Subject: A crawler for bridge stay cables

Hello,

We are a start-up that inspects stay cables for bridge owners. Our instrument works on the bench, and we now need a cable crawling inspection robot to take its coil up the stay. Two bridge owners are waiting for the first units. After that we expect to need 12 a year.

The stays are parallel steel wires in a smooth HDPE sheath, 76 mm outside. They stand as steep as upright, run up to 100 m, and have no free end. The robot must magnetise the wires under it to at least 1.3 T and hold 40 turns of coil round the stay. Our leads and the recovery line hang from it, 8.5 kg in all at full height. It should cover 100 m within 30 minutes, on a wet sheath as well as a dry one, and must not mark the sheath. We don't climb in ice.

The control unit on the deck makes up the drop in our drive lead, so the robot gets 24 V and 50 W continuous. Our drive lead ends in a five-pole M12 plug, the instrument lead in a TNC plug. Work is outdoors, in rain, from -10 to 45 °C. If the power fails, the robot must stay where it is, and we must be able to bring it down from the deck.

Two people in a basket fit it and take it off with hand tools, so please keep it under 17 kg. Some stays run in close pairs: nothing may stand more than 250 mm off the sheath.

Later we want to tie several robots round thicker stays. Our ring frame takes a tongue 16 mm wide and 12 mm long at each end of the robot, 598 mm over the tongues.

We can spend about €6,000 on each robot, ready to run, without our leads.

Kind regards

The designer's answer:

**What an upright, wet stay asks**

The worst case is the top of an upright stay in rain. I expect the robot to weigh about 15 kg. With 8.5 kg of leads and line that is 23.6 kg, or 231 N straight down the sheath. For wet rubber on HDPE I assume a friction coefficient of 0.15, so the wheels must press on with at least 231 / 0.15 = 1,540 N.

The wires have to be magnetised anyway, so the magnets can also supply that force. An electromagnet would let go when the power fails and would compete with the motor for 50 W. Permanent magnets do neither. Two robots clamped face to face would balance the pull, but would weigh about 30 kg against a limit of 17. I therefore put everything on one side of the stay: two magnets of opposite polarity under a steel yoke, with a wheel beyond each end.

Each magnet is N42, 120 x 50 x 36 mm, in a welded stainless jacket. They stand 80 mm apart, 5 mm off the sheath. I estimate 900 N of pull for each and 1.5 T in the wires. Total grip is then 1,800 x 0.15 = 270 N wet and 540 N dry (at 0.3). The wet factor is only 1.17, and it rests on that estimated pull and the assumed friction, so the first robot gets a pull test and a wet grip test.

**One piece of steel for flux and wheels**

The yoke returns the whole flux, so its 320 x 50 x 46 mm bar stays solid. Uprights and 17 mm arms grow out of the same piece and end in the ring frame's tongues. It is mild steel S235, flame cut from thicker plate and milled. At twelve a year this needs no tooling and no weld in the flux path. The datums are the rebate where a rear cheek sits and the yoke's underside. The forks open to the rear, so one set-up reaches the bearing seats, rebates and dowel holes.

That leaves each fork without its rear cheek. I make this a separate 8 mm aluminium plate, laser cut, bored, dowelled and screwed on. The wheel then goes in complete with its axle and bearings.

The handle is aluminium 6061-T6 bar, bent soft, then solution-treated and aged. Steel would offer the flux a second path. The leads and the recovery line hang on it in the plane of the wheels, so they don't roll the robot round the stay.

**Both wheels from one motor**

One driven wheel would grip with 900 x 0.15 = 135 N in the wet, well short of 231 N. Both must drive. Two gearmotors with brakes would cost more and add about a kilogram, so one motor drives both wheels through a single chain.

The drive needs 231 N plus about 27 N for rolling (1.5% of 1,800 N), so 258 N. I choose a bought 24 V planetary gearmotor: 136:1, 6.6 N·m rated, 32 rpm, sealed to IP67, with encoder and spring brake. With equal sprockets it would give 6.6 x 0.97 / 0.036 = 178 N at the 72 mm wheels, which is too little. With 18 teeth on the motor and 28 on the wheels it gives 277 N rated, 390 N peak, and 78 mm/s.

Standing on the arm, the 120 mm motor would reach 142 + 120 = 262 mm off the sheath, over the limit. It lies across the arm instead, on a bracket milled from aluminium angle. The bracket slides 15 mm to tension the chain, guided by two dowels in a groove.

At the motor's peak the chain pulls 9.3 / 0.0183 = 510 N. I take 640 N as allowed for this 6.35 mm chain, to be confirmed with its maker. Skidding down dry with the brake on pulls 540 x 36 / 28.4 = 685 N, so chain and gearmotor must bear that. At the gearmotor it is 685 x 0.0183 = 12.5 N·m, above its peak, so both have yet to be chosen for it. The sprockets are C45 steel, turned, milled and broached. Their guide flanges keep the long runs off the steel. Two acetal guides, sawn from bar, stop the magnets from drawing in the lower run.

The wheel hubs are turned aluminium with 8 mm of polyurethane rubber moulded on. This is hard enough to keep the magnets off the sheath: I estimate 0.8 mm of give under 970 N, the more loaded wheel's share. The 12 mm axles are turned from stainless 303 and run in sealed 6001 bearings. At the motor's peak, if both wheels drive equally, the overhung chain pulls the far axle with 740 N along the stay and 150 N away from it. Its rear bearing then sees (740 x 57 + 195 x 19) / 39.5 = 1,160 N along the stay and (970 x 19 + 150 x 57) / 39.5 = 680 N away from it, together 1.3 kN. With the skid's 685 N in the chain it is about 1.7 kN. The slimmer 6901 has a static rating of roughly 1.4 kN, too little for the skid; the 6001 has roughly 2.3 kN. The arms have an easier time. Their worst case is lifting off, where half of pull and weight, 975 N at 118 mm from the upright's centre, gives 115 N·m and 54 MPa in its 16 x 50 mm section, where S235 from plate this wide, over 50 mm thick, yields at 215 MPa.

**Forty turns round a cable with no end**

Winding 40 turns in a basket at every stay would take too long. I bond ten four-core cables side by side into a band that opens behind the stay at a 44-pole D-sub. The plug joins each core to the next, which makes 40 turns. The band runs 4.5 mm off the sheath before the treads give. Its ends are potted in a carrier and a hood of printed ASA, which stay 0.5 mm further out than the band and need no mould. Two dowels and one thumb screw hold the unit, so it comes off without tools.

The coil's ends go to a TNC socket in the carrier, away from the motor's electronics. Those sit in a milled aluminium box on the yoke, which takes their heat. The box has a foam gasket, a gland, a vent and a five-pole M12 socket in its laser-cut lid. An eight-core lead runs from the motor over the arm, through a clip and into the gland.

**Setting down 1,800 N by hand**

Nobody can hold this pull, so the tongue arms have M14 threads, 540 mm apart. Two 200 mm stainless screws turn in acetal saddles on the sheath, and a spanner lowers the robot or raises it 65 mm. On a steep stay, or underneath a flatter one, the saddles can't carry it once the pull fades, so a sling ties the handle to the basket, with no more slack than the lift needs. It is a bought polyester round sling for 1 t. Screws, saddles and sling stay with the crew.

In the workshop the magnets go on late, so that they draw no tools during the earlier steps. First come handle, dowels and stop pins, then wheels, rear cheeks and sprockets, then motor, guides and chain, then the box. A screw jig winds each magnet on until it meets its stop pin and guide. On the bridge the coil unit goes on last. For service, the rear cheeks release the wheels, and slackening the bracket frees the chain.

**Against the brief**

- Wires at 1.3 T: to be tested; I estimate 1.5 T. Forty turns: met.
- Upright with 8.5 kg: the motor's rated 277 N covers the 258 N, but has nothing to spare if the robot grows to 17 kg; the rolling drag and the chain are still to be confirmed. Wet grip: to be tested, with a factor of only 1.17, or 1.08 at 17 kg.
- 100 m in 30 minutes: met on a dry sheath, 21.5 minutes at rated load; on a wet one it depends on the grip, and is to be tested.
- No marks on the sheath: to be tested.
- 24 V, 50 W: to be tested. At rated load I count 45.6 W for the motor and its bridge, 3.6 W for the brake and 0.3 W for the electronics, which leaves only 0.5 W. Short peaks go higher.
- M12 and TNC plugs: met. Rain and -10 to 45 °C: to be tested.
- Staying put without power: the brake holds about 570 N at the treads against 231 N. Wet grip is again the limit, and to be tested.
- Bringing it down: to be tested. With the supply off, the deck can still release the brake while resistors load the motor; I expect about 25 mm/s. With the lead cut, the recovery line skids it down, on a dry sheath only once chain and gearmotor bear the 685 N.
- Fitting by two people: to be tested.
- Under 17 kg: met without catch, cover and stronger drive parts, open with them. The pieces add up to about 15.1 kg.
- Within 250 mm of the sheath: met while it runs, 227 mm at the handle; missed during lift-off, when the handle rises to 292 mm, so that needs a free side. I must ask the buyer whether every close pair leaves one, and on sloping stays leaves it underneath.
- Tongues: met, 16 x 12 mm and 598 mm overall.
- €6,000: not costed. Before release I must price every piece and the assembly, with catch, cover and stronger drive parts. The single bought gearmotor, the flame-cut yoke and the printed coil housings serve it.

Some weak spots remain. The brake holds through the chain and there is no fall catch, so a broken chain drops the robot: nobody stands below, and the handle takes a safety line. A line from the deck can't stop that, so the robot needs a catch that clamps the sheath when it runs down too fast, but lets the recovery line skid it slowly. Its grip and release have to be worked out and tested. The chain has no guard, so it needs a cover that keeps fingers out of the sprockets. A cap from behind would leave the side toward the wheels open. How the cover closes both, and makes room for the motor's 15 mm of travel, has to be worked out. Catch, cover and the parts that bear the skid may add 1.9 kg at most, which would cut the wet grip factor to 270 / 250 = 1.08 and raise the drive's need to 250 + 27 = 277 N, all that the motor is rated for. Nothing but the magnets and tread friction guides the robot sideways, so on a sloping stay a single robot must run underneath, where its weight keeps it plumb.

Not yet in the model that follows:

- Catch, cover, and a chain and gearmotor that bear the skid: no release without them.
- The free side: holds up work on close pairs only.

design.py (build123d, millimetres) builds the pieces and their assembly, and ends with product, the parts list, where each made piece names the folder of its shop programs. Its other words: bodies: what moves as one, the first standing still; joins: how the copies of a body hold; joints: a tree, each at 0 in the pose drawn; lifts_off: kept on by its weight, or free to be pulled out; flexible: thin and springy; couples: gears, screws, belts and cables; cables: drawn only; order: each copy with the way it comes from, and how far; show: about six seconds of the product at work; stands: false if it is held, hung or bolted down; mounted: what a wall, door or bench holds; beside: lies by the product; in_place: wound, tied or threaded where it sits; yearly: how many are made in a year; spec: the ratings, loads, sizes and flows of such a product; drives: what moves each axis; tools: tool points with their payload; unit: two parts of one bought reducer or screw; tolerances: datums, sizes and fits that matter, by piece. Part 1 of 2:

FILE: design.py
import math

from build123d import *


# Stay cable, along X
CABLE_D, CABLE_L, CABLE_GRAMS = 76, 800, 16000
TRAVEL = 190  # the robot runs a stay's whole free length; on this cut length, each way until a wheel nears the end
AIR_GAP = 5  # pole faces to sheath; under load the treads give 0.8 mm of it

# Magnets
MAGNET_L, MAGNET_H = 120, 36
MAGNET_SCREW_PITCH, MAGNET_BORE_DEPTH, MAGNET_TAP_DEPTH = 80, 12, 14
STOP_PIN_L, STOP_PIN_DEPTH, STOP_PIN_Y = 50, 11, 20  # the magnets draw each other up against two stainless pins

# Armature: heights from the yoke's underside
WIDTH = 50  # faced on both sides
YOKE_L, YOKE_H = 320, 46  # solid, because it returns the whole flux of the magnets
UPRIGHT_T, ARM_TOP, ARM_T, ARM_END = 16, 101, 17, 287
TONGUE_L, TONGUE_W = 12, 16  # enters the ring frame of a machine of several modules
FRAME_HOLE_D, FRAME_HOLE_X = 14, 270  # tapped M14 for the lift-off screws
AXLE_X = 206
CHEEK_W, CHEEK_T, CHEEK_BELOW_AXLE = 40, 7, 17
AXLE_HOLE_D = 12.5
END_PLAY, SEAT_RELIEF_D, SEAT_RELIEF = 0.5, 24, 0.3  # each seat's floor stops an outer ring and clears the inner one
DOWEL_D, DOWEL_L, DOWEL_PROUD = 5, 12, 5
LEAD_IN = 0.5

# Rear cheeks: their heads are dowelled and screwed into rebates in the arms, so that a wheel goes in complete with its bearings
REAR_CHEEK_T, CHEEK_HEAD_W, CHEEK_HEAD_H, CHEEK_HEAD_R, REBATE_PLAY = 8, 56, 13.5, 9, 0.5
CHEEK_SCREW_X, CHEEK_DOWEL_X, CHEEK_DOWEL_HOLE = 8, 19, 5.03

# Handle
HANDLE_W, HANDLE_H, HANDLE_R = 18, 85, 44  # R on the centre line
HANDLE_EDGE_R = 1  # for the hand, and for the slings of the leads and the recovery line
HANDLE_BORE_DEPTH, HANDLE_TAP_DEPTH = 33, 15  # screwed from below

# Wheels and axles
WHEEL_D, WHEEL_W, WHEEL_RECESS_D, TYRE_EDGE_R = 72, 30, 46, 0.5
HUB_D, HUB_W = 56, 26  # the tyre wraps the hub's rim; its tread gives 10% under the magnets' pull
HUB_BOSS_D, HUB_BOSS_L = 15.5, 2  # bears on the front bearing's inner ring
AXLE_D = 12
HUB_BORE = 12.03  # reamed over, to pass the front journal
SLIP = 0.03  # taken off the shaft under a sprocket
SHOULDER_D, COLLAR_L, SPACER_BORE = 14.5, 3.5, 12.1
BEARING_D, BEARING_W, BEARING_INNER_D, BEARING_OUTER_BORE = 28, 8, 17, 17.4  # 6001, which also bears the skid on the recovery line
KEY_B, KEYWAY_SHAFT, KEYWAY_HUB = 4, 2.5, 1.8  # DIN 6885 for a 12 mm shaft
WHEEL_KEY_L, SPROCKET_KEY_L = 20, 12
END_TAP_DEPTH, END_WASHER_D, END_WASHER_T, END_GAP = 11, 16, 1.2, 0.5  # the washer draws the sprocket tight

# Chain drive: ISO 606 04C-1
CHAIN_Y, CHAIN_LINKS = 38, 180
PITCH, ROLLER_D, BUSH_BORE, PIN_D, PIN_L = 6.35, 3.3, 2.4, 2.31, 7.9
INNER_GAP, INNER_W, OUTER_GAP, PLATE_T, PLATE_H = 3.1, 4.8, 4.9, 0.76, 6.02
WHEEL_TEETH, WHEEL_TIP_D, WHEEL_GUIDE_D, WHEEL_NECK_D = 28, 60, 64, 46
MOTOR_TEETH, MOTOR_TIP_D, MOTOR_GUIDE_D, MOTOR_NECK_D = 18, 40, 54, 28
TOOTH_W, TOOTH_TAPER, TOOTH_TAPER_H, ROLLER_SEAT_R = 2.8, 0.5, 2.5, 1.7
SPROCKET_L, SPROCKET_HUB_D, GUIDE_T = 16, 24, 3  # the guide flange keeps the long runs off the armature

# Chain guides behind the magnets: they stop the magnets when these are slid on, and keep the steel chain from being drawn to them
SLIDER_X, SLIDER_L, SLIDER_H, SLIDER_T, SLIDER_TOP, SLIDER_RAMP = 117, 86, 50, 8, 11, 45
SLIDER_SCREW_PITCH, SLIDER_SCREW_Z = 38, 5

# Motor bracket
BRACKET_W, BRACKET_H, BRACKET_FOOT, BRACKET_T = 68, 55, 48, 5
MOTOR_RISE = 31.5  # axis above the arm
SLACKEN, TIGHTEN = 2.5, 12.5  # the bracket's way along the arm takes up two pitches of chain, so a pair of links can come out
BRACKET_TOE, TOE_RIB_H, TOE_R = 20, 10, 5  # the foot runs on well past the screws at every setting, so the chain can't tip it
NOTCH_PLAY, NOTCH_R = 1, 2.5  # the toe passes on both sides of the handle's leg
BRACKET_SCREW_BACK, BRACKET_SCREW_Y = 26, (-14, 8)  # beside the motor, where a key reaches them
GUIDE_DOWEL_X, GUIDE_DOWEL_PROUD = 14, 2.5  # two dowels guide the bracket
GROOVE_W, GROOVE_DEPTH = 5.1, 3

# Gearmotor: lengths from its flange face
MOTOR_D, MOTOR_L, GEARHEAD_L, SEAM_W, SEAM_DEPTH = 42, 120, 44, 1.5, 1
REAR_RECESS_D, REAR_RECESS = 9, 5
FLANGE_L, FLANGE_H, FLANGE_T, FLANGE_DROP = 55, 36, 3, 5
FLANGE_HOLES = (48, 28)
PILOT_D, PILOT_L, PILOT_PLAY = 28, 8, 0.05
SHAFT_SEAL = (15, 21, 3)  # bore, outside, width
OUTPUT_BEARING = (12, 24, 6)  # bore, outside, width
OUTPUT_BEARING_Z = (-2, -11)
GEAR_MODULE, SUN_TEETH, RING_TEETH = 0.6, 14, 58  # each of three stages
STAGE_Z, STAGE_L, CARRIER_D, CARRIER_T = -13, 9.5, 33, 3
CAN_WALL, END_BELL_T, ROTOR_SHAFT_D = 1.5, 5, 5
ROTOR_BEARING = (5, 13, 4)
CORE_D, CORE_Z, CORE_L, COMMUTATOR_D, COMMUTATOR_L, MOTOR_GAP = 29, -54, 26, 12, 6, 0.5
REAR_BELL_Z, BRAKE_DISC_T, BRAKE_D, BRAKE_L, ENCODER_L = -90, 2, 34, 11, 4
LEAD_Z, LEAD_ANGLE, LEAD_D = -100, -30, 6  # the lead leaves low on the side toward the handle
BOOT_D, BOOT_NECK_D, BOOT_H = 12, 8, 2.5  # moulded on to the lead and into the can's wall

# Coil: a band of ten four-core cables, which opens behind the stay. Its plug joins each core to the next, and so makes 40 turns
COIL_GAP, COIL_WIRE, COIL_PITCH, COIL_TURNS = 4.5, 5, 5.2, 10
COIL_BOND, COIL_END_ANGLE = 1, 20  # the cables are bonded side by side and heat-set round; each end lies this far from the joint

# The band's plug and socket: D-sub, shell size 3, 44 poles
DSUB_L, DSUB_W, DSUB_T, DSUB_SCREW_PITCH, DSUB_DEPTH, DSUB_GAP = 53, 12.5, 1, 47, 6, 6.5
DSUB_FACE, DSUB_BACK, DSUB_TAPER, DSUB_SHELL, DSUB_PLAY, DSUB_POST_AF = (38.4, 7.9), (41, 10.7, 5), 10, 0.4, 0.25, 4.75
JACK_SCREW_L, JACK_HEAD_D, JACK_HEAD_L = 30, 6, 10

# Hood and carrier, in which the band's ends are potted. They stay further from the sheath than the band; each size of stay has its own coil unit
HOOD_L, HOOD_H, HOOD_WALL, HOOD_RAMP, HOOD_ROOM_H, RESIN_GAP = 60, 24, 2.5, 2.5, 18, 0.5
CARRIER_W, CARRIER_T, CARRIER_R = 42, 7, 3
CARRIER_DOWEL_PITCH, CARRIER_DOWEL_HOLE, CARRIER_SLOT_L, COIL_SOCKET_X, CORE_WAY = 28, 5.2, 6.5, 42, 4
TNC_D, TNC_FRONT, TNC_BORE, TNC_DEPTH, TNC_CORE_D, TNC_PIN_D = 11.1, 12, 8.2, 8.4, 4.7, 1.35  # the coil socket: TNC, IEC 61169-17, which no M12 plug fits
TNC_FLANGE_D, TNC_FLANGE_T, TNC_BACK_D, TNC_BACK, TNC_HOLE = 16, 2.5, 9.5, 9, 9.8
THUMB_HEAD_D, THUMB_HEAD_T, THUMB_COLLAR_D, THUMB_H, THUMB_L = 16, 3.5, 8, 9.5, 16  # DIN 464 M4

# Junction box on the yoke's rear face
BOX_RISE, BOX_L, BOX_H, BOX_DEPTH, BOX_FLOOR, BOX_R = 9, 112, 50, 30, 3, 3
ROOM_L, ROOM_H, ROOM_R = 103, 32, 4.5
EAR_L, EAR_T, BOX_SCREW_Z = 10, 4, 7
LUG_H, LUG_T, LUG_R = 13, 10, 8  # carries the coil unit, beside the chain
GASKET_W, GASKET_T, GASKET_SEAT, GASKET_PLAY = 3, 2, 1.4, 0.2  # squeezed by 30% when the lid is down on the rim
LID_T, LID_SCREW_PITCH, LID_SCREW_INSET, LID_TAP_DEPTH = 3, 48, 3, 8
BOARD_L, BOARD_H, BOARD_T, BOARD_R, BOARD_INSET, BOARD_TAP_DEPTH = 96, 30, 1.6, 1, 4, 5
LEDGE_H, LEDGE_W, LEDGE_END = 5, 9, 11.5
DRIVE_PLUG, MOTOR_PLUG, PLUG_H = (-9, -9.5), (24.75, -9.5), 10  # on the board
DRIVE_SOCKET_X, PORT_Y, PORT_Z = 34, 19, -5
SOCKET_D, SOCKET_FRONT, SOCKET_BORE, SOCKET_PIN_CIRCLE, SOCKET_PIN_D = 12, 11, 10, 5, 1  # M12, IEC 61076-2
SOCKET_FLANGE_D, SOCKET_FLANGE_T, SOCKET_THREAD, SOCKET_BACK, SOCKET_CUP, SOCKET_HOLE, SOCKET_NUT, SOCKET_NUT_T = 20, 4, 16, 9, 3, 16.2, 19, 3
PORT_D, PORT_THREAD_L, GLAND_AF, GLAND_H, VENT_AF, VENT_H = 12, 6, 14, 19, 15, 7  # M12 x 1.5
CLIP_X, CLIP_Z, CLIP_REACH, CLIP_W, CLIP_T = 149, 68, 11, 10, 1.2

# Lift-off tools: a screw in each arm hole turns in a saddle on the sheath, and lowers the module on to a stay or raises it 65 off it. They stay with the crew
LIFT_SCREW_L, LIFT_HEAD_AF, LIFT_HEAD_H = 200, 21, 8.8
SADDLE_L, SADDLE_W, SADDLE_H, SADDLE_SEAT, SADDLE_BORE, SADDLE_BORE_DEPTH = 40, 50, 30, 8, 14.25, 15
TOOL_X, TOOL_Y = 110, 105  # where they lie

# Screws
CLEAR = {3: 3.4, 4: 4.5, 5: 5.5, 6: 6.6}
COUNTERBORE_M6 = 11
CAP_HEAD = {5: (8.5, 5, 4), 6: (10, 6, 5)}  # diameter, height, key
BUTTON_HEAD = {3: (5.7, 1.65, 2), 4: (7.6, 2.2, 2.5)}
SHORT_TAP_DEPTH = 10
WASHER_T = 1

# Places that follow
COIL_R = CABLE_D / 2 + COIL_GAP + COIL_WIRE / 2
CABLE_Z = COIL_R + COIL_WIRE / 2
YOKE_Z = CABLE_Z + CABLE_D / 2 + AIR_GAP + MAGNET_H
AXLE_Z = CABLE_Z + (CABLE_D + WHEEL_D) / 2
ARM_Z = YOKE_Z + ARM_TOP
MOTOR_Z = ARM_Z + MOTOR_RISE
BOX_Z = YOKE_Z + BOX_RISE
REAR = WIDTH / 2
UNDER_ARM = ARM_TOP - ARM_T
CHEEK_Y = REAR - CHEEK_T  # inner faces of the cheeks
AXLE_H = AXLE_Z - YOKE_Z
CHEEK_END = AXLE_H - CHEEK_BELOW_AXLE
CHEEK_SCREW_H = UNDER_ARM + CHEEK_HEAD_H / 2
BEARING_Y = (-HUB_W / 2 - HUB_BOSS_L - BEARING_W, HUB_W / 2 + COLLAR_L)  # their front faces
FRONT_FLOOR, REAR_FLOOR = BEARING_Y[0] - END_PLAY, BEARING_Y[1] + BEARING_W
MAGNET_X = (YOKE_L - MAGNET_L) / 2
STOP_PIN_X = MAGNET_X - (MAGNET_L + DOWEL_D) / 2
HANDLE_X = (YOKE_L - UPRIGHT_T) / 2
FLANGE_Y = REAR - BRACKET_T
SPROCKET_FRONT, SHAFT_END = CHAIN_Y - SPROCKET_L / 2, CHAIN_Y + SPROCKET_L / 2 - END_GAP
SPACER_L = SPROCKET_FRONT - REAR_FLOOR
STAGE_RATIO = 1 + RING_TEETH / SUN_TEETH
BOARD_SEAT, BOX_SCREW_X, LUG_Z = BOX_FLOOR + LEDGE_H, (BOX_L + EAR_L) / 2, -(BOX_H + LUG_H) / 2
HOOD_BORE = COIL_R - COIL_WIRE / 2 + RESIN_GAP
DSUB_Y, DSUB_SEAT = HOOD_BORE + DSUB_W / 2 + DSUB_PLAY, DSUB_GAP / 2 + DSUB_T
HOOD_BACK = DSUB_Y + DSUB_BACK[1] / 2 + DSUB_PLAY + HOOD_WALL
CARRIER_X, CARRIER_BACK = (BOX_L - CARRIER_W) / 2, REAR + BOX_DEPTH + CARRIER_T
COIL_SOCKET_Z = DSUB_SEAT + HOOD_H / 2
SIDES = (-1, 1)
MAGNET_SCREWS = [s * MAGNET_X + k * MAGNET_SCREW_PITCH / 2 for s in SIDES for k in SIDES]
FLANGE_SCREWS = [(s * FLANGE_HOLES[0] / 2, k * FLANGE_HOLES[1] / 2 - FLANGE_DROP) for s in SIDES for k in SIDES]
CHEEK_SCREWS, CHEEK_DOWELS = ([s * AXLE_X + k * x for s in (1, -1) for k in SIDES] for x in (CHEEK_SCREW_X, CHEEK_DOWEL_X))
SLIDER_SCREWS = [s * SLIDER_X + k * SLIDER_SCREW_PITCH / 2 for s in SIDES for k in SIDES]
REAR_SCREWS = [*[(x, SLIDER_SCREW_Z) for x in SLIDER_SCREWS], *[(s * BOX_SCREW_X, BOX_RISE + BOX_SCREW_Z) for s in SIDES], (CLIP_X, CLIP_Z)]
LID_SCREWS = [(n * LID_SCREW_PITCH, k * (BOX_H / 2 - LID_SCREW_INSET)) for n in (-1, 0, 1) for k in SIDES]
BOARD_HOLES = [(s * (BOARD_L / 2 - BOARD_INSET), k * (BOARD_H / 2 - BOARD_INSET)) for s in SIDES for k in SIDES]
CARRIER_DOWELS = [CARRIER_X + s * CARRIER_DOWEL_PITCH / 2 for s in SIDES]
ON_BASE = (Align.CENTER, Align.CENTER, Align.MIN)
UNDER_TOP = (Align.CENTER, Align.CENTER, Align.MAX)


def facing_rear(y):
    """A plane at y whose normal points to +Y; its own y runs up and its own x runs along -X."""
    return Plane(origin=(0, y, 0), x_dir=(-1, 0, 0), z_dir=(0, 1, 0))


def across(x, y, z, turn=0):
    """Stands a piece's own Z along +Y, with its own Y up, turned about that axis."""
    return Location(facing_rear(y).shift_origin((x, y, z))) * Rot(0, 0, turn)


def from_below(x, y, z):
    return Location((x, y, z), (180, 0, 0))


def pitch_radius(teeth):
    return PITCH / 2 / math.sin(math.pi / teeth)


def polar(radius, degrees):
    return Vector(radius, 0).rotate(Axis.Z, degrees)


# The chain's plane, seen from the rear: motor, far wheel, near wheel, in clockwise order
SPROCKETS = [(Vector(-AXLE_X, MOTOR_Z), MOTOR_TEETH), (Vector(AXLE_X, AXLE_Z), WHEEL_TEETH), (Vector(-AXLE_X, AXLE_Z), WHEEL_TEETH)]


def chain_layout():
    """Every pin of the loop, and for each sprocket the angle at which a roller sits in it."""
    runs = []
    for (a, teeth_a), (b, teeth_b) in zip(SPROCKETS, SPROCKETS[1:] + SPROCKETS[:1]):
        ra, rb = pitch_radius(teeth_a), pitch_radius(teeth_b)
        side = math.degrees(math.atan2(b.Y - a.Y, b.X - a.X) + math.acos((ra - rb) / (b - a).length))
        runs.append((a + polar(ra, side), b + polar(rb, side), side, b, teeth_b))
    pins, seats, s = [], [], 0
    for (start, end, side, centre, teeth), following in zip(runs, runs[1:] + runs[:1]):
        straight, wrap = (end - start).length / PITCH, (side - following[2]) % 360 * teeth / 360
        while s < straight:
            pins.append(start + (end - start) * (s / straight))
            s += 1
        s -= straight
        seats.append(side - s * 360 / teeth)
        while s < wrap:
            pins.append(centre + polar(pitch_radius(teeth), side - s * 360 / teeth))
            s += 1
        s -= wrap
    return pins[:CHAIN_LINKS], seats


CHAIN_PINS, (FAR_TURN, NEAR_TURN, MOTOR_TURN) = chain_layout()
WHEELS = [(AXLE_X, NEAR_TURN), (-AXLE_X, FAR_TURN)]
DRIVE_SHAFTS = [(AXLE_X, AXLE_Z, NEAR_TURN), (-AXLE_X, AXLE_Z, FAR_TURN), (AXLE_X, MOTOR_Z, MOTOR_TURN)]


def armature_outline(stock=0):
    """Half the side view, from the middle of the underside round to the middle of the top; stock lies on the faces that are milled."""
    tip = ARM_END + TONGUE_L + stock
    inner, outer = AXLE_X - CHEEK_W / 2, AXLE_X + CHEEK_W / 2
    return [(YOKE_L / 2, -stock), (YOKE_L / 2, UNDER_ARM), (inner, UNDER_ARM), (inner, CHEEK_END), (outer, CHEEK_END), (outer, UNDER_ARM),
            (tip, UNDER_ARM), (tip, ARM_TOP + stock), (YOKE_L / 2 - UPRIGHT_T, ARM_TOP + stock), (YOKE_L / 2 - UPRIGHT_T, YOKE_H)]


def cheek_head(play=0):
    """The head of a rear cheek, or with play its rebate, standing on Y = 0."""
    with BuildSketch() as head:
        Rectangle(CHEEK_HEAD_W + 2 * play, CHEEK_HEAD_H + play, align=(Align.CENTER, Align.MIN))
        fillet(head.vertices().group_by(Axis.Y)[-1], CHEEK_HEAD_R)
    return head.sketch


def make_armature():
    half = armature_outline()
    with BuildPart() as armature:
        with BuildSketch(Plane.XZ):
            Polygon(*half, *[(-x, z) for x, z in reversed(half)], align=None)
        extrude(amount=REAR, both=True)
        # Tongues and frame holes
        with Locations(*[(s * (ARM_END + TONGUE_L), k * (TONGUE_W + WIDTH) / 2, ARM_TOP) for s in SIDES for k in SIDES]):
            Box(2 * TONGUE_L, WIDTH, ARM_T, align=UNDER_TOP, mode=Mode.SUBTRACT)
        with Locations(*[(s * FRAME_HOLE_X, 0, ARM_TOP) for s in SIDES]):
            Hole(FRAME_HOLE_D / 2, ARM_T)
        # Forks, open to the rear down to the front cheeks
        with Locations(*[(s * AXLE_X, -CHEEK_Y, CHEEK_END) for s in SIDES]):
            Box(CHEEK_W, WIDTH, UNDER_ARM - CHEEK_END, align=(Align.CENTER, Align.MIN, Align.MIN), mode=Mode.SUBTRACT)
        # Front bearing seats
        with Locations(*[across(s * AXLE_X, -CHEEK_Y, AXLE_H) for s in SIDES]):
            Hole(BEARING_D / 2, -CHEEK_Y - FRONT_FLOOR)
            Cone(BEARING_D / 2, BEARING_D / 2 + LEAD_IN, LEAD_IN, align=UNDER_TOP, mode=Mode.SUBTRACT)
            Hole(SEAT_RELIEF_D / 2, SEAT_RELIEF - CHEEK_Y - FRONT_FLOOR)
            Hole(AXLE_HOLE_D / 2, CHEEK_T)
        # Rebates, screws and dowels of the rear cheeks
        with BuildSketch(facing_rear(CHEEK_Y)):
            with Locations(*[(s * AXLE_X, UNDER_ARM) for s in SIDES]):
                add(cheek_head(REBATE_PLAY))
        extrude(amount=CHEEK_T, mode=Mode.SUBTRACT)
        with Locations(*[across(x, CHEEK_Y, CHEEK_SCREW_H) for x in CHEEK_SCREWS]):
            Hole(5 / 2, SHORT_TAP_DEPTH)
        with Locations(*[across(x, CHEEK_Y, CHEEK_SCREW_H) for x in CHEEK_DOWELS]):
            Hole(DOWEL_D / 2, DOWEL_L - DOWEL_PROUD)
        # Handle screws, magnet screws and stop pins, from below
        with Locations(*[from_below(s * HANDLE_X, 0, 0) for s in SIDES]):
            CounterBoreHole(CLEAR[6] / 2, COUNTERBORE_M6 / 2, HANDLE_BORE_DEPTH, ARM_TOP)
        with Locations(*[from_below(x, 0, 0) for x in MAGNET_SCREWS]):
            Hole(6 / 2, MAGNET_TAP_DEPTH)
        with Locations(*[from_below(s * STOP_PIN_X, STOP_PIN_Y, 0) for s in SIDES]):
            Hole(DOWEL_D / 2, STOP_PIN_DEPTH)
        # Screws and dowels of the motor bracket
        with Locations(*[(AXLE_X - BRACKET_SCREW_BACK, y, ARM_TOP) for y in BRACKET_SCREW_Y]):
            Hole(5 / 2, ARM_T)
        with Locations(*[(AXLE_X + s * GUIDE_DOWEL_X, 0, ARM_TOP) for s in SIDES]):
            Hole(DOWEL_D / 2, DOWEL_L - GUIDE_DOWEL_PROUD)
        # Screws of the chain guides, junction box and lead clip
        with Locations(*[across(x, REAR, z) for x, z in REAR_SCREWS]):
            Hole(4 / 2, SHORT_TAP_DEPTH)
    return armature.part


def make_rear_cheek():
    """From the axle's middle, on the inner face."""
    with BuildPart() as cheek:
        with BuildSketch():
            with Locations((0, UNDER_ARM - AXLE_H)):
                add(cheek_head())
                Rectangle(CHEEK_W, UNDER_ARM - CHEEK_END, align=(Align.CENTER, Align.MAX))
        extrude(amount=REAR_CHEEK_T)
        with Locations(from_below(0, 0, 0)):
            CounterSinkHole(BEARING_D / 2, BEARING_D / 2 + LEAD_IN, REAR_FLOOR - CHEEK_Y, 90)
            Hole(SEAT_RELIEF_D / 2, REAR_CHEEK_T)
        for x, d in ((CHEEK_SCREW_X, CLEAR[5]), (CHEEK_DOWEL_X, CHEEK_DOWEL_HOLE)):
            with Locations(*[(s * x, CHEEK_SCREW_H - AXLE_H, REAR_CHEEK_T) for s in SIDES]):
                Hole(d / 2, REAR_CHEEK_T)
    return cheek.part


def make_handle():
    top = HANDLE_H - UPRIGHT_T / 2
    with BuildPart() as handle:
        with BuildLine(Plane.XZ) as path:
            FilletPolyline((-HANDLE_X, 0), (-HANDLE_X, top), (HANDLE_X, top), (HANDLE_X, 0), radius=HANDLE_R)
        with BuildSketch():
            with Locations((-HANDLE_X, 0)):
                RectangleRounded(UPRIGHT_T, HANDLE_W, HANDLE_EDGE_R)
        sweep(path=path.line)
        with Locations(*[Location((s * HANDLE_X, 0, 0), (180, 0, 0)) for s in SIDES]):
            Hole(6 / 2, HANDLE_TAP_DEPTH)
    return handle.part


def make_magnet():
    with BuildPart() as magnet:
        Box(MAGNET_L, WIDTH, MAGNET_H, align=ON_BASE)
        with Locations(*[Location((s * MAGNET_SCREW_PITCH / 2, 0, 0), (180, 0, 0)) for s in SIDES]):
            CounterBoreHole(CLEAR[6] / 2, COUNTERBORE_M6 / 2, MAGNET_BORE_DEPTH)  # in the pole face
    return magnet.part


def keyway_section():
    with BuildSketch() as keyway:
        Rectangle(AXLE_D / 2 + KEYWAY_HUB, KEY_B, align=(Align.MIN, Align.CENTER))
    return keyway.sketch


def make_wheel_hub():
    with BuildPart() as hub:
        Cylinder(HUB_D / 2, HUB_W)
        with Locations((0, 0, -HUB_W / 2)):
            Cylinder(HUB_BOSS_D / 2, HUB_BOSS_L, align=UNDER_TOP)
        Hole(HUB_BORE / 2)
        rings = hub.edges().filter_by(GeomType.CIRCLE).group_by(SortBy.RADIUS)
        chamfer(rings[0] + rings[-1], LEAD_IN)
        extrude(keyway_section(), amount=HUB_W, both=True, mode=Mode.SUBTRACT)
    return hub.part


def make_tyre():
    with BuildPart() as tyre:
        Cylinder(WHEEL_D / 2, WHEEL_W)
        fillet(tyre.edges().filter_by(GeomType.CIRCLE), TYRE_EDGE_R)
        Hole(WHEEL_RECESS_D / 2)
        with BuildPart(mode=Mode.SUBTRACT) as rim:
            Cylinder(HUB_D / 2, HUB_W)
            chamfer(rim.edges().filter_by(GeomType.CIRCLE), LEAD_IN)
    return tyre.part


def shaft_keyway(z):
    """The floor of a keyway in a shaft along Z; it opens toward +X."""
    return Plane(origin=(AXLE_D / 2 - KEYWAY_SHAFT, 0, z), x_dir=(0, 0, 1), z_dir=(1, 0, 0))


def axle_profile():
    """Radius and place along the axle, from its front end: journal and wheel seat, collar, rear journal, sprocket seat."""
    r, collar, seat = AXLE_D / 2, SHOULDER_D / 2, (AXLE_D - SLIP) / 2
    return [(r - LEAD_IN, -REAR), (r, LEAD_IN - REAR), (r, HUB_W / 2), (collar, HUB_W / 2), (collar, BEARING_Y[1]), (r, BEARING_Y[1]),
            (r, REAR + 1), (seat, REAR + 2), (seat, SHAFT_END - LEAD_IN), (seat - LEAD_IN, SHAFT_END)]


def make_axle():
    with BuildPart() as axle:
        with BuildSketch(Plane.XZ):
            Polygon((0, -REAR), *axle_profile(), (0, SHAFT_END), align=None)
        revolve(axis=Axis.Z)
        for z, length in ((0, WHEEL_KEY_L), (CHAIN_Y, SPROCKET_KEY_L)):
            with BuildSketch(shaft_keyway(z)):
                SlotOverall(length, KEY_B)
            extrude(amount=KEY_B, mode=Mode.SUBTRACT)
        with Locations((0, 0, SHAFT_END)):
            Hole(4 / 2, END_TAP_DEPTH)
    return axle.part


def make_spacer():
    with BuildPart() as spacer:
        Cylinder(SHOULDER_D / 2, SPACER_L, align=ON_BASE)
        Hole(SPACER_BORE / 2)
    return spacer.part


def sprocket_profile(tip_d, guide_d, neck_d):
    """Radius and height of a sprocket's blank, from the guide flange to the hub's end; the teeth are centred on 0."""
    end, half, tip, hub = SPROCKET_L / 2, TOOTH_W / 2, tip_d / 2, SPROCKET_HUB_D / 2
    return [(guide_d / 2 - LEAD_IN, -end), (guide_d / 2, LEAD_IN - end), (guide_d / 2, GUIDE_T - end - LEAD_IN), (guide_d / 2 - LEAD_IN, GUIDE_T - end),
            (neck_d / 2, GUIDE_T - end), (neck_d / 2, -half), (tip - TOOTH_TAPER_H, -half), (tip, TOOTH_TAPER - half), (tip, half - TOOTH_TAPER),
            (tip - TOOTH_TAPER_H, half), (hub, half), (hub, end - LEAD_IN), (hub - LEAD_IN, end)]


def tooth_gap(teeth, tip_d, inset=0):
    """Half an ISO 606 tooth gap on +X, or a path that lies inset inside it: the seat's floor and end, the flank's end past the tips, and the flank's radius."""
    roller, flank_r, spread = Vector(pitch_radius(teeth), 0), 0.12 * ROLLER_D * (teeth + 2), 110 + 45 / teeth
    flank_centre = roller + polar(ROLLER_SEAT_R + flank_r, spread)
    rise = math.degrees((tip_d / 2 - roller.X + ROLLER_D / 2) / flank_r)
    return (roller - Vector(ROLLER_SEAT_R - inset, 0), roller + polar(ROLLER_SEAT_R - inset, spread),
            flank_centre + polar(flank_r + inset, spread + 180 + rise), flank_r + inset)


def sprocket(teeth, tip_d, guide_d, neck_d):
    floor, seat_end, flank_end, flank_r = tooth_gap(teeth, tip_d)
    bore, end = AXLE_D / 2, SPROCKET_L / 2
    with BuildSketch() as gap:
        with BuildLine():
            RadiusArc(floor, seat_end, ROLLER_SEAT_R)
            RadiusArc(seat_end, flank_end, -flank_r)
            Polyline(flank_end, (tip_d, flank_end.Y), (tip_d, 0))
            mirror(about=Plane.XZ)
        make_face()
    with BuildPart() as wheel:
        with BuildSketch(Plane.XZ):
            Polygon((bore + LEAD_IN, -end), *sprocket_profile(tip_d, guide_d, neck_d), (bore + LEAD_IN, end), (bore, end - LEAD_IN), (bore, LEAD_IN - end), align=None)
        revolve(axis=Axis.Z)
        with BuildSketch():
            with PolarLocations(0, teeth):
                add(gap.sketch)
        extrude(amount=TOOTH_W, both=True, mode=Mode.SUBTRACT)
        extrude(keyway_section(), amount=SPROCKET_L, both=True, mode=Mode.SUBTRACT)
    return wheel.part


def make_wheel_sprocket():
    return sprocket(WHEEL_TEETH, WHEEL_TIP_D, WHEEL_GUIDE_D, WHEEL_NECK_D)


def make_motor_sprocket():
    return sprocket(MOTOR_TEETH, MOTOR_TIP_D, MOTOR_GUIDE_D, MOTOR_NECK_D)


def link_places():
    return [Location((p + q) / 2, math.degrees(math.atan2(q.Y - p.Y, q.X - p.X))) for p, q in zip(CHAIN_PINS, CHAIN_PINS[1:] + CHAIN_PINS[:1])]


def chain_link(gap, width, stud_d, stud_l, bore=0):
    """Two plates with their rollers or pins."""
    with BuildPart() as link:
        with BuildSketch():
            SlotCenterToCenter(PITCH, PLATE_H)
        extrude(amount=width / 2, both=True)
        Box(3 * PITCH, PLATE_H, gap, mode=Mode.SUBTRACT)
        with GridLocations(PITCH, 0, 2, 1):
            Cylinder(stud_d / 2, stud_l)
            if bore:
                Hole(bore / 2)
    return link.part.solid()


def make_chain():
    links = chain_link(INNER_GAP, INNER_W, ROLLER_D, INNER_GAP, BUSH_BORE), chain_link(OUTER_GAP, OUTER_GAP + 2 * PLATE_T, PIN_D, PIN_L)
    return Part(Compound([links[k % 2].moved(place) for k, place in enumerate(link_places())]).wrapped)


def make_chain_guide():
    """Lies on the yoke's rear face, with Y = 0 at the yoke's underside; both ends are ramps for the chain."""
    face = SLIDER_L / 2 - SLIDER_T * math.tan(math.radians(SLIDER_RAMP))
    with BuildPart() as guide:
        with BuildSketch(Plane.XZ.offset(-SLIDER_TOP)):
            Polygon((-SLIDER_L / 2, 0), (SLIDER_L / 2, 0), (face, SLIDER_T), (-face, SLIDER_T), align=None)
        extrude(amount=SLIDER_H)
        with Locations(*[(s * SLIDER_SCREW_PITCH / 2, SLIDER_SCREW_Z, SLIDER_T) for s in SIDES]):
            Hole(CLEAR[4] / 2, SLIDER_T)
    return guide.part


def make_saddle():
    """Its seat fits the sheath, along X; the deep socket keeps it square to the screw."""
    with BuildPart() as saddle:
        Box(SADDLE_L, SADDLE_W, SADDLE_H, align=ON_BASE)
        with Locations((0, 0, SADDLE_SEAT - CABLE_D / 2)):
            Cylinder(CABLE_D / 2, SADDLE_L, rotation=(0, 90, 0), mode=Mode.SUBTRACT)
        with Locations((0, 0, SADDLE_H)):
            CounterSinkHole(SADDLE_BORE / 2, SADDLE_BORE / 2 + LEAD_IN, SADDLE_BORE_DEPTH, 90)
    return saddle.part


# The bracket's own frame has the angle's corner on X, the foot along +Y, and +X toward the handle
TOE_X = BRACKET_W / 2 + BRACKET_TOE
NOTCH_X, NOTCH_W = AXLE_X - SLACKEN - YOKE_L / 2 - NOTCH_PLAY, HANDLE_W + 2 * NOTCH_PLAY
SLOT_ENDS, SLOT_Y = (BRACKET_SCREW_BACK - SLACKEN, BRACKET_SCREW_BACK + TIGHTEN), [REAR - y for y in BRACKET_SCREW_Y]
GROOVE_ENDS = (-GUIDE_DOWEL_X - SLACKEN, GUIDE_DOWEL_X + TIGHTEN)


def make_motor_bracket():
    with BuildPart() as bracket:
        with BuildSketch(Plane.YZ.offset(TOE_X)):
            Rectangle(BRACKET_FOOT, BRACKET_T, align=Align.MIN)
            Rectangle(BRACKET_T, BRACKET_H, align=Align.MIN)
        extrude(amount=-BRACKET_W - BRACKET_TOE)
        with BuildSketch(Plane.XZ):  # over the toe the upright is cut down to a rib
            with Locations((BRACKET_W / 2, TOE_RIB_H)):
                RectangleRounded(BRACKET_W, 2 * BRACKET_H, TOE_R, align=Align.MIN)
        extrude(amount=-BRACKET_T, mode=Mode.SUBTRACT)
        with BuildSketch():  # notch for the handle's leg
            with Locations((NOTCH_X, REAR)):
                RectangleRounded(BRACKET_TOE, NOTCH_W, NOTCH_R, align=(Align.MIN, Align.CENTER))
        extrude(amount=BRACKET_T, mode=Mode.SUBTRACT)
        with Locations(across(0, BRACKET_T, MOTOR_RISE)):
            Hole(PILOT_D / 2, BRACKET_T)
            with Locations(*FLANGE_SCREWS):
                Hole(3 / 2, BRACKET_T)
        with BuildSketch():  # tensioning slots
            with Locations(*[(sum(SLOT_ENDS) / 2, y) for y in SLOT_Y]):
                SlotCenterToCenter(SLOT_ENDS[1] - SLOT_ENDS[0], CLEAR[5])
        extrude(amount=BRACKET_T, mode=Mode.SUBTRACT)
        with BuildSketch():  # groove for the dowels
            with Locations((sum(GROOVE_ENDS) / 2, REAR)):
                SlotCenterToCenter(GROOVE_ENDS[1] - GROOVE_ENDS[0], GROOVE_W)
        extrude(amount=GROOVE_DEPTH, mode=Mode.SUBTRACT)
    return bracket.part


# Parts of the bought gearmotor. Its flange face is z = 0 and its shaft points to +Z; gears are drawn at their pitch circles and bearings as plain rings
SUN_D, RING_D = SUN_TEETH * GEAR_MODULE, RING_TEETH * GEAR_MODULE
RUN = 0.1  # running clearance inside the unit


def make_gearhead():
    with BuildPart() as housing:
        Cylinder(MOTOR_D / 2, GEARHEAD_L, align=UNDER_TOP)
        with Locations((0, -FLANGE_DROP)):
            Box(FLANGE_L, FLANGE_H, FLANGE_T, align=UNDER_TOP)
        Cylinder((PILOT_D - PILOT_PLAY) / 2, PILOT_L, align=ON_BASE)
        chamfer(housing.edges().group_by(Axis.Z)[-1], LEAD_IN)
        with Locations(*FLANGE_SCREWS):
            Hole(CLEAR[3] / 2, FLANGE_T)
        with Locations((0, 0, STAGE_Z + 1)):
            Cylinder(RING_D / 2, GEARHEAD_L, align=UNDER_TOP, mode=Mode.SUBTRACT)  # ring gear
        with Locations(*[(0, 0, z) for z in OUTPUT_BEARING_Z]):
            Cylinder(OUTPUT_BEARING[1] / 2, OUTPUT_BEARING[2], align=ON_BASE, mode=Mode.SUBTRACT)
        with Locations((0, 0, PILOT_L)):
            CounterBoreHole(OUTPUT_BEARING[1] / 2 - 2.5, SHAFT_SEAL[1] / 2, SHAFT_SEAL[2], GEARHEAD_L)
    return housing.part


def ring(bore, outside, width):
    with BuildPart() as part:
        Cylinder(outside / 2, width, align=ON_BASE)
        Hole(bore / 2)
    return part.part


def make_gearhead_bearing():
    return ring(OUTPUT_BEARING[0] + RUN, *OUTPUT_BEARING[1:])


def planet_carrier():
    """A carrier disc under z = 0 with its three planets."""
    with BuildPart() as carrier:
        Cylinder(CARRIER_D / 2, CARRIER_T, align=UNDER_TOP)
        with Locations((0, 0, -CARRIER_T)):
            with PolarLocations((SUN_D + RING_D) / 4, 3):
                Cylinder(2, 0.5, align=UNDER_TOP)
                with Locations((0, 0, -0.5)):
                    Cylinder((RING_D - SUN_D) / 4 - RUN, STAGE_L - CARRIER_T - 1, align=UNDER_TOP)
    return carrier.part


def make_planet_stage():
    with BuildPart() as stage:
        add(planet_carrier())
        Cylinder(SUN_D / 2, STAGE_L - CARRIER_T - RUN, align=ON_BASE)  # sun of the next stage
    return stage.part


def make_output_shaft():
    shoulder, end = SPROCKET_FRONT - FLANGE_Y, SHAFT_END - FLANGE_Y
    bearing_face = OUTPUT_BEARING_Z[0] + OUTPUT_BEARING[2] + RUN
    with BuildPart() as shaft:
        with Locations((0, 0, STAGE_Z)):
            add(planet_carrier())
            Cylinder(AXLE_D / 2, shoulder - STAGE_Z, align=ON_BASE)
            Cylinder(SHOULDER_D / 2, OUTPUT_BEARING_Z[1] - STAGE_Z - RUN, align=ON_BASE)
        with Locations((0, 0, shoulder)):
            Cylinder(SHAFT_SEAL[0] / 2, shoulder - bearing_face, align=UNDER_TOP)
            Cylinder((AXLE_D - SLIP) / 2, end - shoulder, align=ON_BASE)
        chamfer(shaft.edges().group_by(Axis.Z)[-1], LEAD_IN)
        with BuildSketch(shaft_keyway(CHAIN_Y - FLANGE_Y)):
            SlotOverall(SPROCKET_KEY_L, KEY_B)
        extrude(amount=KEY_B, mode=Mode.SUBTRACT)
        with Locations((0, 0, end)):
            Hole(4 / 2, END_TAP_DEPTH)
    return shaft.part


CAN_BORE = MOTOR_D - 2 * CAN_WALL
ROTOR_BEARING_Z = (-GEARHEAD_L - END_BELL_T, REAR_BELL_Z - ROTOR_BEARING[2])
BRAKE_Z = REAR_BELL_Z - END_BELL_T - BRAKE_DISC_T - 2 * RUN
ENCODER_Z = BRAKE_Z - BRAKE_L
LEAD_WAY = polar(1, LEAD_ANGLE)
LEAD_OUTLET = Plane(origin=Vector(0, 0, LEAD_Z) + LEAD_WAY * (MOTOR_D / 2), z_dir=LEAD_WAY)


def make_motor_can():
    with BuildPart() as can:
        with Locations((0, 0, -GEARHEAD_L)):
            Cylinder(MOTOR_D / 2 - SEAM_DEPTH, SEAM_W, align=UNDER_TOP)
        with Locations((0, 0, -MOTOR_L)):
            Cylinder(MOTOR_D / 2, MOTOR_L - GEARHEAD_L - SEAM_W, align=ON_BASE)
            Cylinder(REAR_RECESS_D / 2, REAR_RECESS, align=ON_BASE, mode=Mode.SUBTRACT)
        # Rooms of the motor, and of brake and encoder
        for top, bottom in ((-GEARHEAD_L - END_BELL_T, REAR_BELL_Z), (REAR_BELL_Z - END_BELL_T, REAR_RECESS + 1 - MOTOR_L)):
            with Locations((0, 0, top)):
                Cylinder(CAN_BORE / 2, top - bottom, align=UNDER_TOP, mode=Mode.SUBTRACT)
        with Locations(*[(0, 0, z) for z in ROTOR_BEARING_Z]):
            Cylinder(ROTOR_BEARING[1] / 2, ROTOR_BEARING[2], align=ON_BASE, mode=Mode.SUBTRACT)
        with Locations((0, 0, -GEARHEAD_L)):
            Cylinder(ROTOR_BEARING[1] / 2 - 2, -BRAKE_Z - GEARHEAD_L, align=UNDER_TOP, mode=Mode.SUBTRACT)
        with Locations(LEAD_OUTLET):
            Hole(BOOT_NECK_D / 2, 2 * CAN_WALL)
    return can.part


def make_lead_boot():
    with BuildPart() as boot:
        with Locations(LEAD_OUTLET.offset(-CAN_WALL)):
            Cone(BOOT_D / 2, BOOT_NECK_D / 2, CAN_WALL + BOOT_H, align=ON_BASE)
        Cylinder(MOTOR_D / 2, MOTOR_L, align=UNDER_TOP, mode=Mode.SUBTRACT)
        with Locations(LEAD_OUTLET):
            Cylinder(BOOT_NECK_D / 2, 2 * CAN_WALL + 1)
            Hole(LEAD_D / 2)
    return boot.part


def make_motor_stator():
    with BuildPart() as stator:
        with Locations((0, 0, CORE_Z)):
            Cylinder(CAN_BORE / 2, CORE_L, align=UNDER_TOP)
        Hole(CORE_D / 2 + MOTOR_GAP, MOTOR_L)
    return stator.part


def make_motor_rotor():
    sun_top = STAGE_Z - 2 * STAGE_L - CARRIER_T - RUN
    with BuildPart() as rotor:
        with Locations((0, 0, sun_top)):
            Cylinder(SUN_D / 2, STAGE_L - CARRIER_T, align=UNDER_TOP)
            Cylinder(ROTOR_SHAFT_D / 2, sun_top - ENCODER_Z + ENCODER_L / 2, align=UNDER_TOP)
        with Locations((0, 0, CORE_Z - CORE_L / 2)):
            Cylinder(CORE_D / 2, CORE_L)
            Cylinder(CORE_D / 2 - 3, CORE_L + 6)  # winding heads
        with Locations((0, 0, REAR_BELL_Z + 1)):
            Cylinder(COMMUTATOR_D / 2, COMMUTATOR_L, align=ON_BASE)
        with Locations((0, 0, BRAKE_Z + RUN)):
            Cylinder(BRAKE_D / 2 - 2, BRAKE_DISC_T, align=ON_BASE)  # brake disc
        with Locations((0, 0, ENCODER_Z - 0.5)):
            Cylinder(COMMUTATOR_D / 2, ENCODER_L / 2, align=UNDER_TOP)  # encoder magnet
    return rotor.part


def make_motor_bearing():
    return ring(ROTOR_BEARING[0] + RUN, *ROTOR_BEARING[1:])


def make_brake():
    with BuildPart() as brake:
        with Locations((0, 0, BRAKE_Z)):
            Cylinder(BRAKE_D / 2, BRAKE_L, align=UNDER_TOP)
            Cylinder(BRAKE_D / 2, BRAKE_DISC_T + 2 * RUN, align=ON_BASE)
            Cylinder(BRAKE_D / 2 - 1.5, BRAKE_DISC_T + 2 * RUN, align=ON_BASE, mode=Mode.SUBTRACT)
        Hole(ROTOR_SHAFT_D / 2 + 1, MOTOR_L)
    return brake.part


def make_encoder():
    with BuildPart() as encoder:
        with Locations((0, 0, ENCODER_Z)):
            Cylinder(BRAKE_D / 2 - 2, ENCODER_L, align=UNDER_TOP)
            Cylinder(COMMUTATOR_D / 2 + 0.5, ENCODER_L - 1, align=UNDER_TOP, mode=Mode.SUBTRACT)
    return encoder.part


# The coil unit's own frame starts on the stay's axis, with the joint of its band on +Y
def make_coil():
    with BuildPart() as coil:
        with BuildSketch(Plane.XY.rotated((COIL_END_ANGLE, 0, 0))):
            with Locations((0, COIL_R)):
                with GridLocations(COIL_PITCH, 0, COIL_TURNS, 1):
                    Circle(COIL_WIRE / 2)
                Rectangle((COIL_TURNS - 1) * COIL_PITCH, COIL_BOND)
        revolve(axis=Axis.X, revolution_arc=360 - 2 * COIL_END_ANGLE)
    return coil.part


def dsub_face(grow=0):
    length, width = (size + 2 * grow for size in DSUB_FACE)
    with BuildSketch() as face:
        Trapezoid(length, width, 90 - DSUB_TAPER)
        fillet(face.vertices(), width / 3)
    return face.sketch


def make_dsub(plug):
    """The flange's back lies on z = 0, and it mates toward -Z. Its contacts are left out."""
    with BuildPart() as dsub:
        Box(DSUB_L, DSUB_W, DSUB_T, align=UNDER_TOP)
        fillet(dsub.edges().filter_by(Axis.Z), DSUB_T)
        Box(*DSUB_BACK, align=ON_BASE)
        with BuildSketch(Plane.XY.offset(-DSUB_T)):
            add(dsub_face(DSUB_PLAY + DSUB_SHELL if plug else 0))
            if plug:
                add(dsub_face(DSUB_PLAY), mode=Mode.SUBTRACT)
        extrude(amount=-DSUB_DEPTH)
        if not plug:
            with BuildSketch(Plane.XY.offset(-DSUB_T)):  # posts for the jack screws
                with GridLocations(DSUB_SCREW_PITCH, 0, 2, 1):
                    RegularPolygon(DSUB_POST_AF / 2, 6, major_radius=False)
            extrude(amount=-DSUB_GAP)
        with GridLocations(DSUB_SCREW_PITCH, 0, 2, 1):
            Hole((CLEAR[3] if plug else 3) / 2)
    return dsub.part


def coil_end(right, back):
    """The block round the band's upper end, with a ramp at each end of the face toward the stay."""
    left, wide = -HOOD_L / 2, HOOD_BORE + HOOD_RAMP
    with BuildPart() as block:
        with Locations((left, 0, DSUB_SEAT)):
            Box(right - left, back, HOOD_H, align=Align.MIN)
        with BuildSketch():
            Polygon((left, 0), (right, 0), (right, wide), (right - HOOD_RAMP, HOOD_BORE), (left + HOOD_RAMP, HOOD_BORE), (left, wide), align=None)
        revolve(axis=Axis.X, mode=Mode.SUBTRACT)
    return block.part


def coil_room(carrier):
    """What is filled with resin: a channel for the band, and room for its cores behind the D-sub; in the carrier also the way to the coil socket."""
    with BuildPart() as room:
        with BuildSketch(Plane.XY.rotated((COIL_END_ANGLE - 2, 0, 0))):
            with Locations((0, COIL_R)):
                Rectangle(COIL_TURNS * COIL_PITCH + RESIN_GAP, COIL_WIRE + 2 * RESIN_GAP)
        revolve(axis=Axis.X, revolution_arc=45)
        with Locations((0, 0, DSUB_SEAT)):
            Box(DSUB_BACK[0] + 2 * DSUB_PLAY, HOOD_BACK - HOOD_WALL, HOOD_ROOM_H, align=(Align.CENTER, Align.MIN, Align.MIN))
        if carrier:
            with Locations(across(COIL_SOCKET_X, CARRIER_BACK, COIL_SOCKET_Z)):
                Cylinder(TNC_HOLE / 2, CARRIER_BACK, align=UNDER_TOP)
            with Locations((0, 0, COIL_SOCKET_Z)):
                Box(COIL_SOCKET_X, HOOD_BORE + CORE_WAY, CORE_WAY, align=(Align.MIN, Align.MIN, Align.CENTER))
    return room.part

def make_plug_hood():
    with BuildPart() as hood:
        add(coil_end(HOOD_L / 2, HOOD_BACK))
        add(coil_room(False), mode=Mode.SUBTRACT)
        with Locations(*[(s * DSUB_SCREW_PITCH / 2, DSUB_Y, DSUB_SEAT + HOOD_H) for s in SIDES]):
            Hole(CLEAR[3] / 2, HOOD_H)
    return hood.part


def make_coil_carrier():
    """The block for the band's socket and the coil socket, on an arm that reaches up to the junction box's lug."""
    seat = BOX_Z + LUG_Z - CABLE_Z
    with BuildPart() as carrier:
        with BuildSketch(Plane.XZ.offset(-CARRIER_BACK)) as arm:
            with Locations((CARRIER_X, DSUB_SEAT)):
                Rectangle(CARRIER_W, seat + LUG_H / 2 - LEAD_IN - DSUB_SEAT, align=(Align.CENTER, Align.MIN))
            fillet(arm.vertices().group_by(Axis.Y)[-1], CARRIER_R)
        extrude(amount=CARRIER_T)
        add(coil_end(CARRIER_X + CARRIER_W / 2, CARRIER_BACK))
        add(coil_room(True), mode=Mode.SUBTRACT)
        with Locations(across(CARRIER_X, CARRIER_BACK, seat)):
            Hole(CLEAR[4] / 2, CARRIER_T)
        with BuildSketch(Plane.XZ.offset(-CARRIER_BACK)):  # a hole for one dowel and a slot for the other
            with Locations((CARRIER_DOWELS[0], seat)):
                Circle(CARRIER_DOWEL_HOLE / 2)
            with Locations((CARRIER_DOWELS[1], seat)):
                SlotOverall(CARRIER_SLOT_L, CARRIER_DOWEL_HOLE)
        extrude(amount=CARRIER_T, mode=Mode.SUBTRACT)
    return carrier.part


def make_potting(carrier):
    with BuildPart() as resin:
        add(coil_end(CARRIER_X + CARRIER_W / 2, CARRIER_BACK))
        add(coil_room(carrier), mode=Mode.INTERSECT)
        add(make_coil(), mode=Mode.SUBTRACT)
        with Locations((0, DSUB_Y, DSUB_SEAT)):
            Box(*DSUB_BACK, align=ON_BASE, mode=Mode.SUBTRACT)
        if carrier:
            with Locations(across(COIL_SOCKET_X, CARRIER_BACK, COIL_SOCKET_Z)):
                Cylinder(TNC_HOLE / 2, TNC_BACK, align=UNDER_TOP, mode=Mode.SUBTRACT)
                add(make_coil_socket(), mode=Mode.SUBTRACT)
    return resin.part


# The box's own frame is seen from the rear: z = 0 on the yoke, Y up, +X toward the far wheel. The board lies in it turned by half a turn
def box_outline():
    """The rim, with the lug for the coil unit."""
    end, side, lug = BOX_L / 2, BOX_H / 2, CARRIER_W - BOX_L / 2
    with BuildSketch() as outline:
        Polygon((end, side), (-end, side), (-end, -side - LUG_H), (lug, -side - LUG_H), (lug, -side), (end, -side), align=None)
        corners = outline.vertices().sort_by_distance((lug, -side))
        fillet(corners[1:], BOX_R)
        fillet(outline.vertices().sort_by_distance((lug, -side))[0], LUG_R)
    return outline.sketch


def under_board():
    """The room under the board. The ledge below it and at both ends carries the board, and takes the bridge's heat to the yoke."""
    with BuildSketch() as room:
        with Locations((0, LEDGE_W / 2)):
            RectangleRounded(ROOM_L - 2 * LEDGE_END, ROOM_H - LEDGE_W, ROOM_R)
    return room.sketch


def make_junction_box():
    with BuildPart() as box:
        extrude(box_outline(), amount=BOX_DEPTH)
        with Locations((0, -BOX_H / 2)):
            Box(BOX_L, LUG_H, BOX_DEPTH - LUG_T, align=(Align.CENTER, Align.MAX, Align.MIN), mode=Mode.SUBTRACT)
        with BuildSketch():  # ears
            RectangleRounded(BOX_L + 2 * EAR_L, BOX_H, BOX_R)
        extrude(amount=EAR_T)
        with BuildSketch(Plane.XY.offset(BOX_DEPTH)):
            RectangleRounded(ROOM_L + 2 * GASKET_W, ROOM_H + 2 * GASKET_W, ROOM_R + GASKET_W)
        extrude(amount=-GASKET_SEAT, mode=Mode.SUBTRACT)
        with BuildSketch(Plane.XY.offset(BOARD_SEAT)):
            RectangleRounded(ROOM_L, ROOM_H, ROOM_R)
        extrude(amount=BOX_DEPTH, mode=Mode.SUBTRACT)
        with BuildSketch(Plane.XY.offset(BOX_FLOOR)):
            add(under_board())
        extrude(amount=LEDGE_H, mode=Mode.SUBTRACT)
        # No screw hole opens into the room
        with Locations(*[(x, y, BOARD_SEAT) for x, y in BOARD_HOLES]):
            Hole(3 / 2, BOARD_TAP_DEPTH)
        with Locations(*[(x, y, BOX_DEPTH) for x, y in LID_SCREWS]):
            Hole(3 / 2, LID_TAP_DEPTH)
        with Locations(*[(s * BOX_SCREW_X, BOX_SCREW_Z, EAR_T) for s in SIDES]):
            Hole(CLEAR[4] / 2, EAR_T)
        with Locations((-CARRIER_X, LUG_Z, BOX_DEPTH)):
            Hole(4 / 2, LUG_T)
            with GridLocations(CARRIER_DOWEL_PITCH, 0, 2, 1):
                Hole(DOWEL_D / 2, LUG_T)
        with Locations(*[Plane(origin=(s * BOX_L / 2, PORT_Z, PORT_Y), z_dir=(s, 0, 0)) for s in SIDES]):
            Hole(PORT_D / 2, (BOX_L - ROOM_L) / 2)
    return box.part


def make_gasket():
    with BuildPart() as gasket:
        with BuildSketch():
            width = GASKET_W - GASKET_PLAY
            RectangleRounded(ROOM_L + 2 * width, ROOM_H + 2 * width, ROOM_R + width)
            RectangleRounded(ROOM_L, ROOM_H, ROOM_R, mode=Mode.SUBTRACT)
        extrude(amount=GASKET_T)
    return gasket.part


def make_lid():
    with BuildPart() as lid:
        with BuildSketch():
            RectangleRounded(BOX_L, BOX_H, BOX_R)
            with Locations(*LID_SCREWS):
                Circle(CLEAR[3] / 2, mode=Mode.SUBTRACT)
            with Locations((DRIVE_SOCKET_X, 0)):
                Circle(SOCKET_HOLE / 2, mode=Mode.SUBTRACT)
        extrude(amount=LID_T)
    return lid.part


def make_module_board():
    with BuildPart() as board:
        with BuildSketch():
            RectangleRounded(BOARD_L, BOARD_H, BOARD_R)
            with Locations(*BOARD_HOLES):
                Circle(3.2 / 2, mode=Mode.SUBTRACT)
        extrude(amount=BOARD_T)
    return board.part


# Standard parts
def make_stay_cable():
    with BuildPart() as cable:
        Cylinder(CABLE_D / 2, CABLE_L, rotation=(0, 90, 0))
    return cable.part


def screw(d, length, button):
    head_d, head_h, key = (BUTTON_HEAD if button else CAP_HEAD)[d]
    with BuildPart() as part:
        with BuildSketch(Plane.XZ):
            with BuildLine():
                Polyline((0, head_h), (0, -length), (0.38 * d, -length), (d / 2, 0.12 * d - length), (d / 2, 0), (head_d / 2, 0))
                if button:
                    Line((head_d / 2, 0), (head_d / 2, 0.15 * head_h))
                    RadiusArc((head_d / 2, 0.15 * head_h), (0.65 * key, head_h), -0.6 * head_d)
                    Line((0.65 * key, head_h), (0, head_h))
                else:
                    Polyline((head_d / 2, 0), (head_d / 2, 0.9 * head_h), (0.45 * head_d, head_h), (0, head_h))
            make_face()
        revolve(axis=Axis.Z)
        with BuildSketch(Plane.XY.offset(head_h)):
            RegularPolygon(key / 2, 6, major_radius=False)
        extrude(amount=-0.55 * head_h, mode=Mode.SUBTRACT)
    return part.part


def make_lift_screw():
    with BuildPart() as bolt:
        Cylinder(FRAME_HOLE_D / 2, LIFT_SCREW_L, align=UNDER_TOP)
        chamfer(bolt.edges().group_by(Axis.Z)[0], 0.6)
        with BuildSketch():
            RegularPolygon(LIFT_HEAD_AF / 2, 6, major_radius=False)
        extrude(amount=LIFT_HEAD_H)
    return bolt.part


def make_key(length):
    with BuildPart() as key:
        with BuildSketch():
            SlotOverall(length, KEY_B)
        extrude(amount=KEY_B)
        chamfer(key.edges().group_by(Axis.Z)[0] + key.edges().group_by(Axis.Z)[-1], 0.2)
    return key.part


def make_dowel(length):
    with BuildPart() as dowel:
        Cylinder(DOWEL_D / 2, length, align=ON_BASE)
        chamfer(dowel.edges().filter_by(GeomType.CIRCLE), DOWEL_D / 10)
    return dowel.part


def make_bearing_outer_ring():
    with BuildPart() as outer:
        Cylinder(BEARING_D / 2, BEARING_W, align=ON_BASE)
        chamfer(outer.edges().filter_by(GeomType.CIRCLE), 0.3)
        Hole(BEARING_OUTER_BORE / 2)
    return outer.part


def make_thumb_screw():
    with BuildPart() as thumb:  # its knurl is left out
        with Locations((0, 0, THUMB_H)):
            Cylinder(THUMB_HEAD_D / 2, THUMB_HEAD_T, align=UNDER_TOP)
        chamfer(thumb.edges().filter_by(GeomType.CIRCLE), 0.4)
        Cylinder(THUMB_COLLAR_D / 2, THUMB_H, align=ON_BASE)
        Cylinder(4 / 2, THUMB_L, align=UNDER_TOP)
        chamfer(thumb.edges().group_by(Axis.Z)[0], 0.4)
    return thumb.part


def make_jack_screw():
    with BuildPart() as jack:  # its knurl is left out
        Cylinder(JACK_HEAD_D / 2, JACK_HEAD_L, align=ON_BASE)
        Cylinder(3 / 2, JACK_SCREW_L, align=UNDER_TOP)
        ends = jack.edges().group_by(Axis.Z)
        chamfer(ends[0] + ends[-1], 0.3)
    return jack.part


def make_drive_socket():
    """Its flange, which holds an O-ring, bears on z = 0."""
    with BuildPart() as socket:
        Cylinder(SOCKET_D / 2, SOCKET_FLANGE_T + SOCKET_FRONT, align=ON_BASE)
        Cylinder(SOCKET_THREAD / 2, SOCKET_BACK, align=UNDER_TOP)
        chamfer(socket.edges().group_by(Axis.Z)[-1], 0.4)
        Cylinder(SOCKET_FLANGE_D / 2, SOCKET_FLANGE_T, align=ON_BASE)
        with BuildSketch(Plane.XY.offset(SOCKET_FLANGE_T + 1)):
            Circle(SOCKET_BORE / 2)
            with Locations((0, SOCKET_BORE / 2)):
                Circle(SOCKET_PIN_D, mode=Mode.SUBTRACT)  # key
        extrude(amount=SOCKET_FRONT, mode=Mode.SUBTRACT)
        with BuildSketch(Plane.XY.offset(-SOCKET_BACK - SOCKET_CUP)):
            with PolarLocations(SOCKET_PIN_CIRCLE / 2, 4, 45):
                Circle(SOCKET_PIN_D / 2)
            Circle(SOCKET_PIN_D / 2)
        extrude(amount=SOCKET_CUP + SOCKET_BACK + SOCKET_FRONT)
    return socket.part


def make_coil_socket():
    """Its flange bears on z = 0. The coil's ends are soldered to its centre contact and its shell."""
    mouth = TNC_FLANGE_T + TNC_FRONT
    with BuildPart() as socket:
        Cylinder(TNC_D / 2, mouth, align=ON_BASE)
        chamfer(socket.edges().group_by(Axis.Z)[-1], 0.4)
        Cylinder(TNC_FLANGE_D / 2, TNC_FLANGE_T, align=ON_BASE)
        Cylinder(TNC_BACK_D / 2, TNC_BACK, align=UNDER_TOP)
        Cylinder(TNC_PIN_D, TNC_BACK + SOCKET_CUP, align=UNDER_TOP)  # solder cup
        with BuildSketch(Plane.XY.offset(mouth)):
            Circle(TNC_BORE / 2)
            Circle(TNC_CORE_D / 2, mode=Mode.SUBTRACT)
            Circle(TNC_PIN_D / 2)
        extrude(amount=-TNC_DEPTH, mode=Mode.SUBTRACT)
        with Locations((0, 0, mouth)):
            Hole(TNC_BORE / 2, TNC_DEPTH / 3)
    return socket.part


def panel_nut(flats, thickness, thread):
    with BuildPart() as nut:
        with BuildSketch():
            RegularPolygon(flats / 2, 6, major_radius=False)
            Circle(thread / 2, mode=Mode.SUBTRACT)
        extrude(amount=thickness)
    return nut.part


def make_gland():
    with BuildPart() as gland:
        Cylinder(GLAND_AF / 2 - 0.3, GLAND_H, align=ON_BASE)
        fillet(gland.edges().group_by(Axis.Z)[-1], 3)
        with BuildSketch(Plane.XY, Plane.XY.offset(GLAND_H / 3)):
            RegularPolygon(GLAND_AF / 2, 6, major_radius=False)
        extrude(amount=GLAND_H / 4)
        Cylinder(PORT_D / 2, PORT_THREAD_L, align=UNDER_TOP)
        Hole(LEAD_D / 2)
    return gland.part
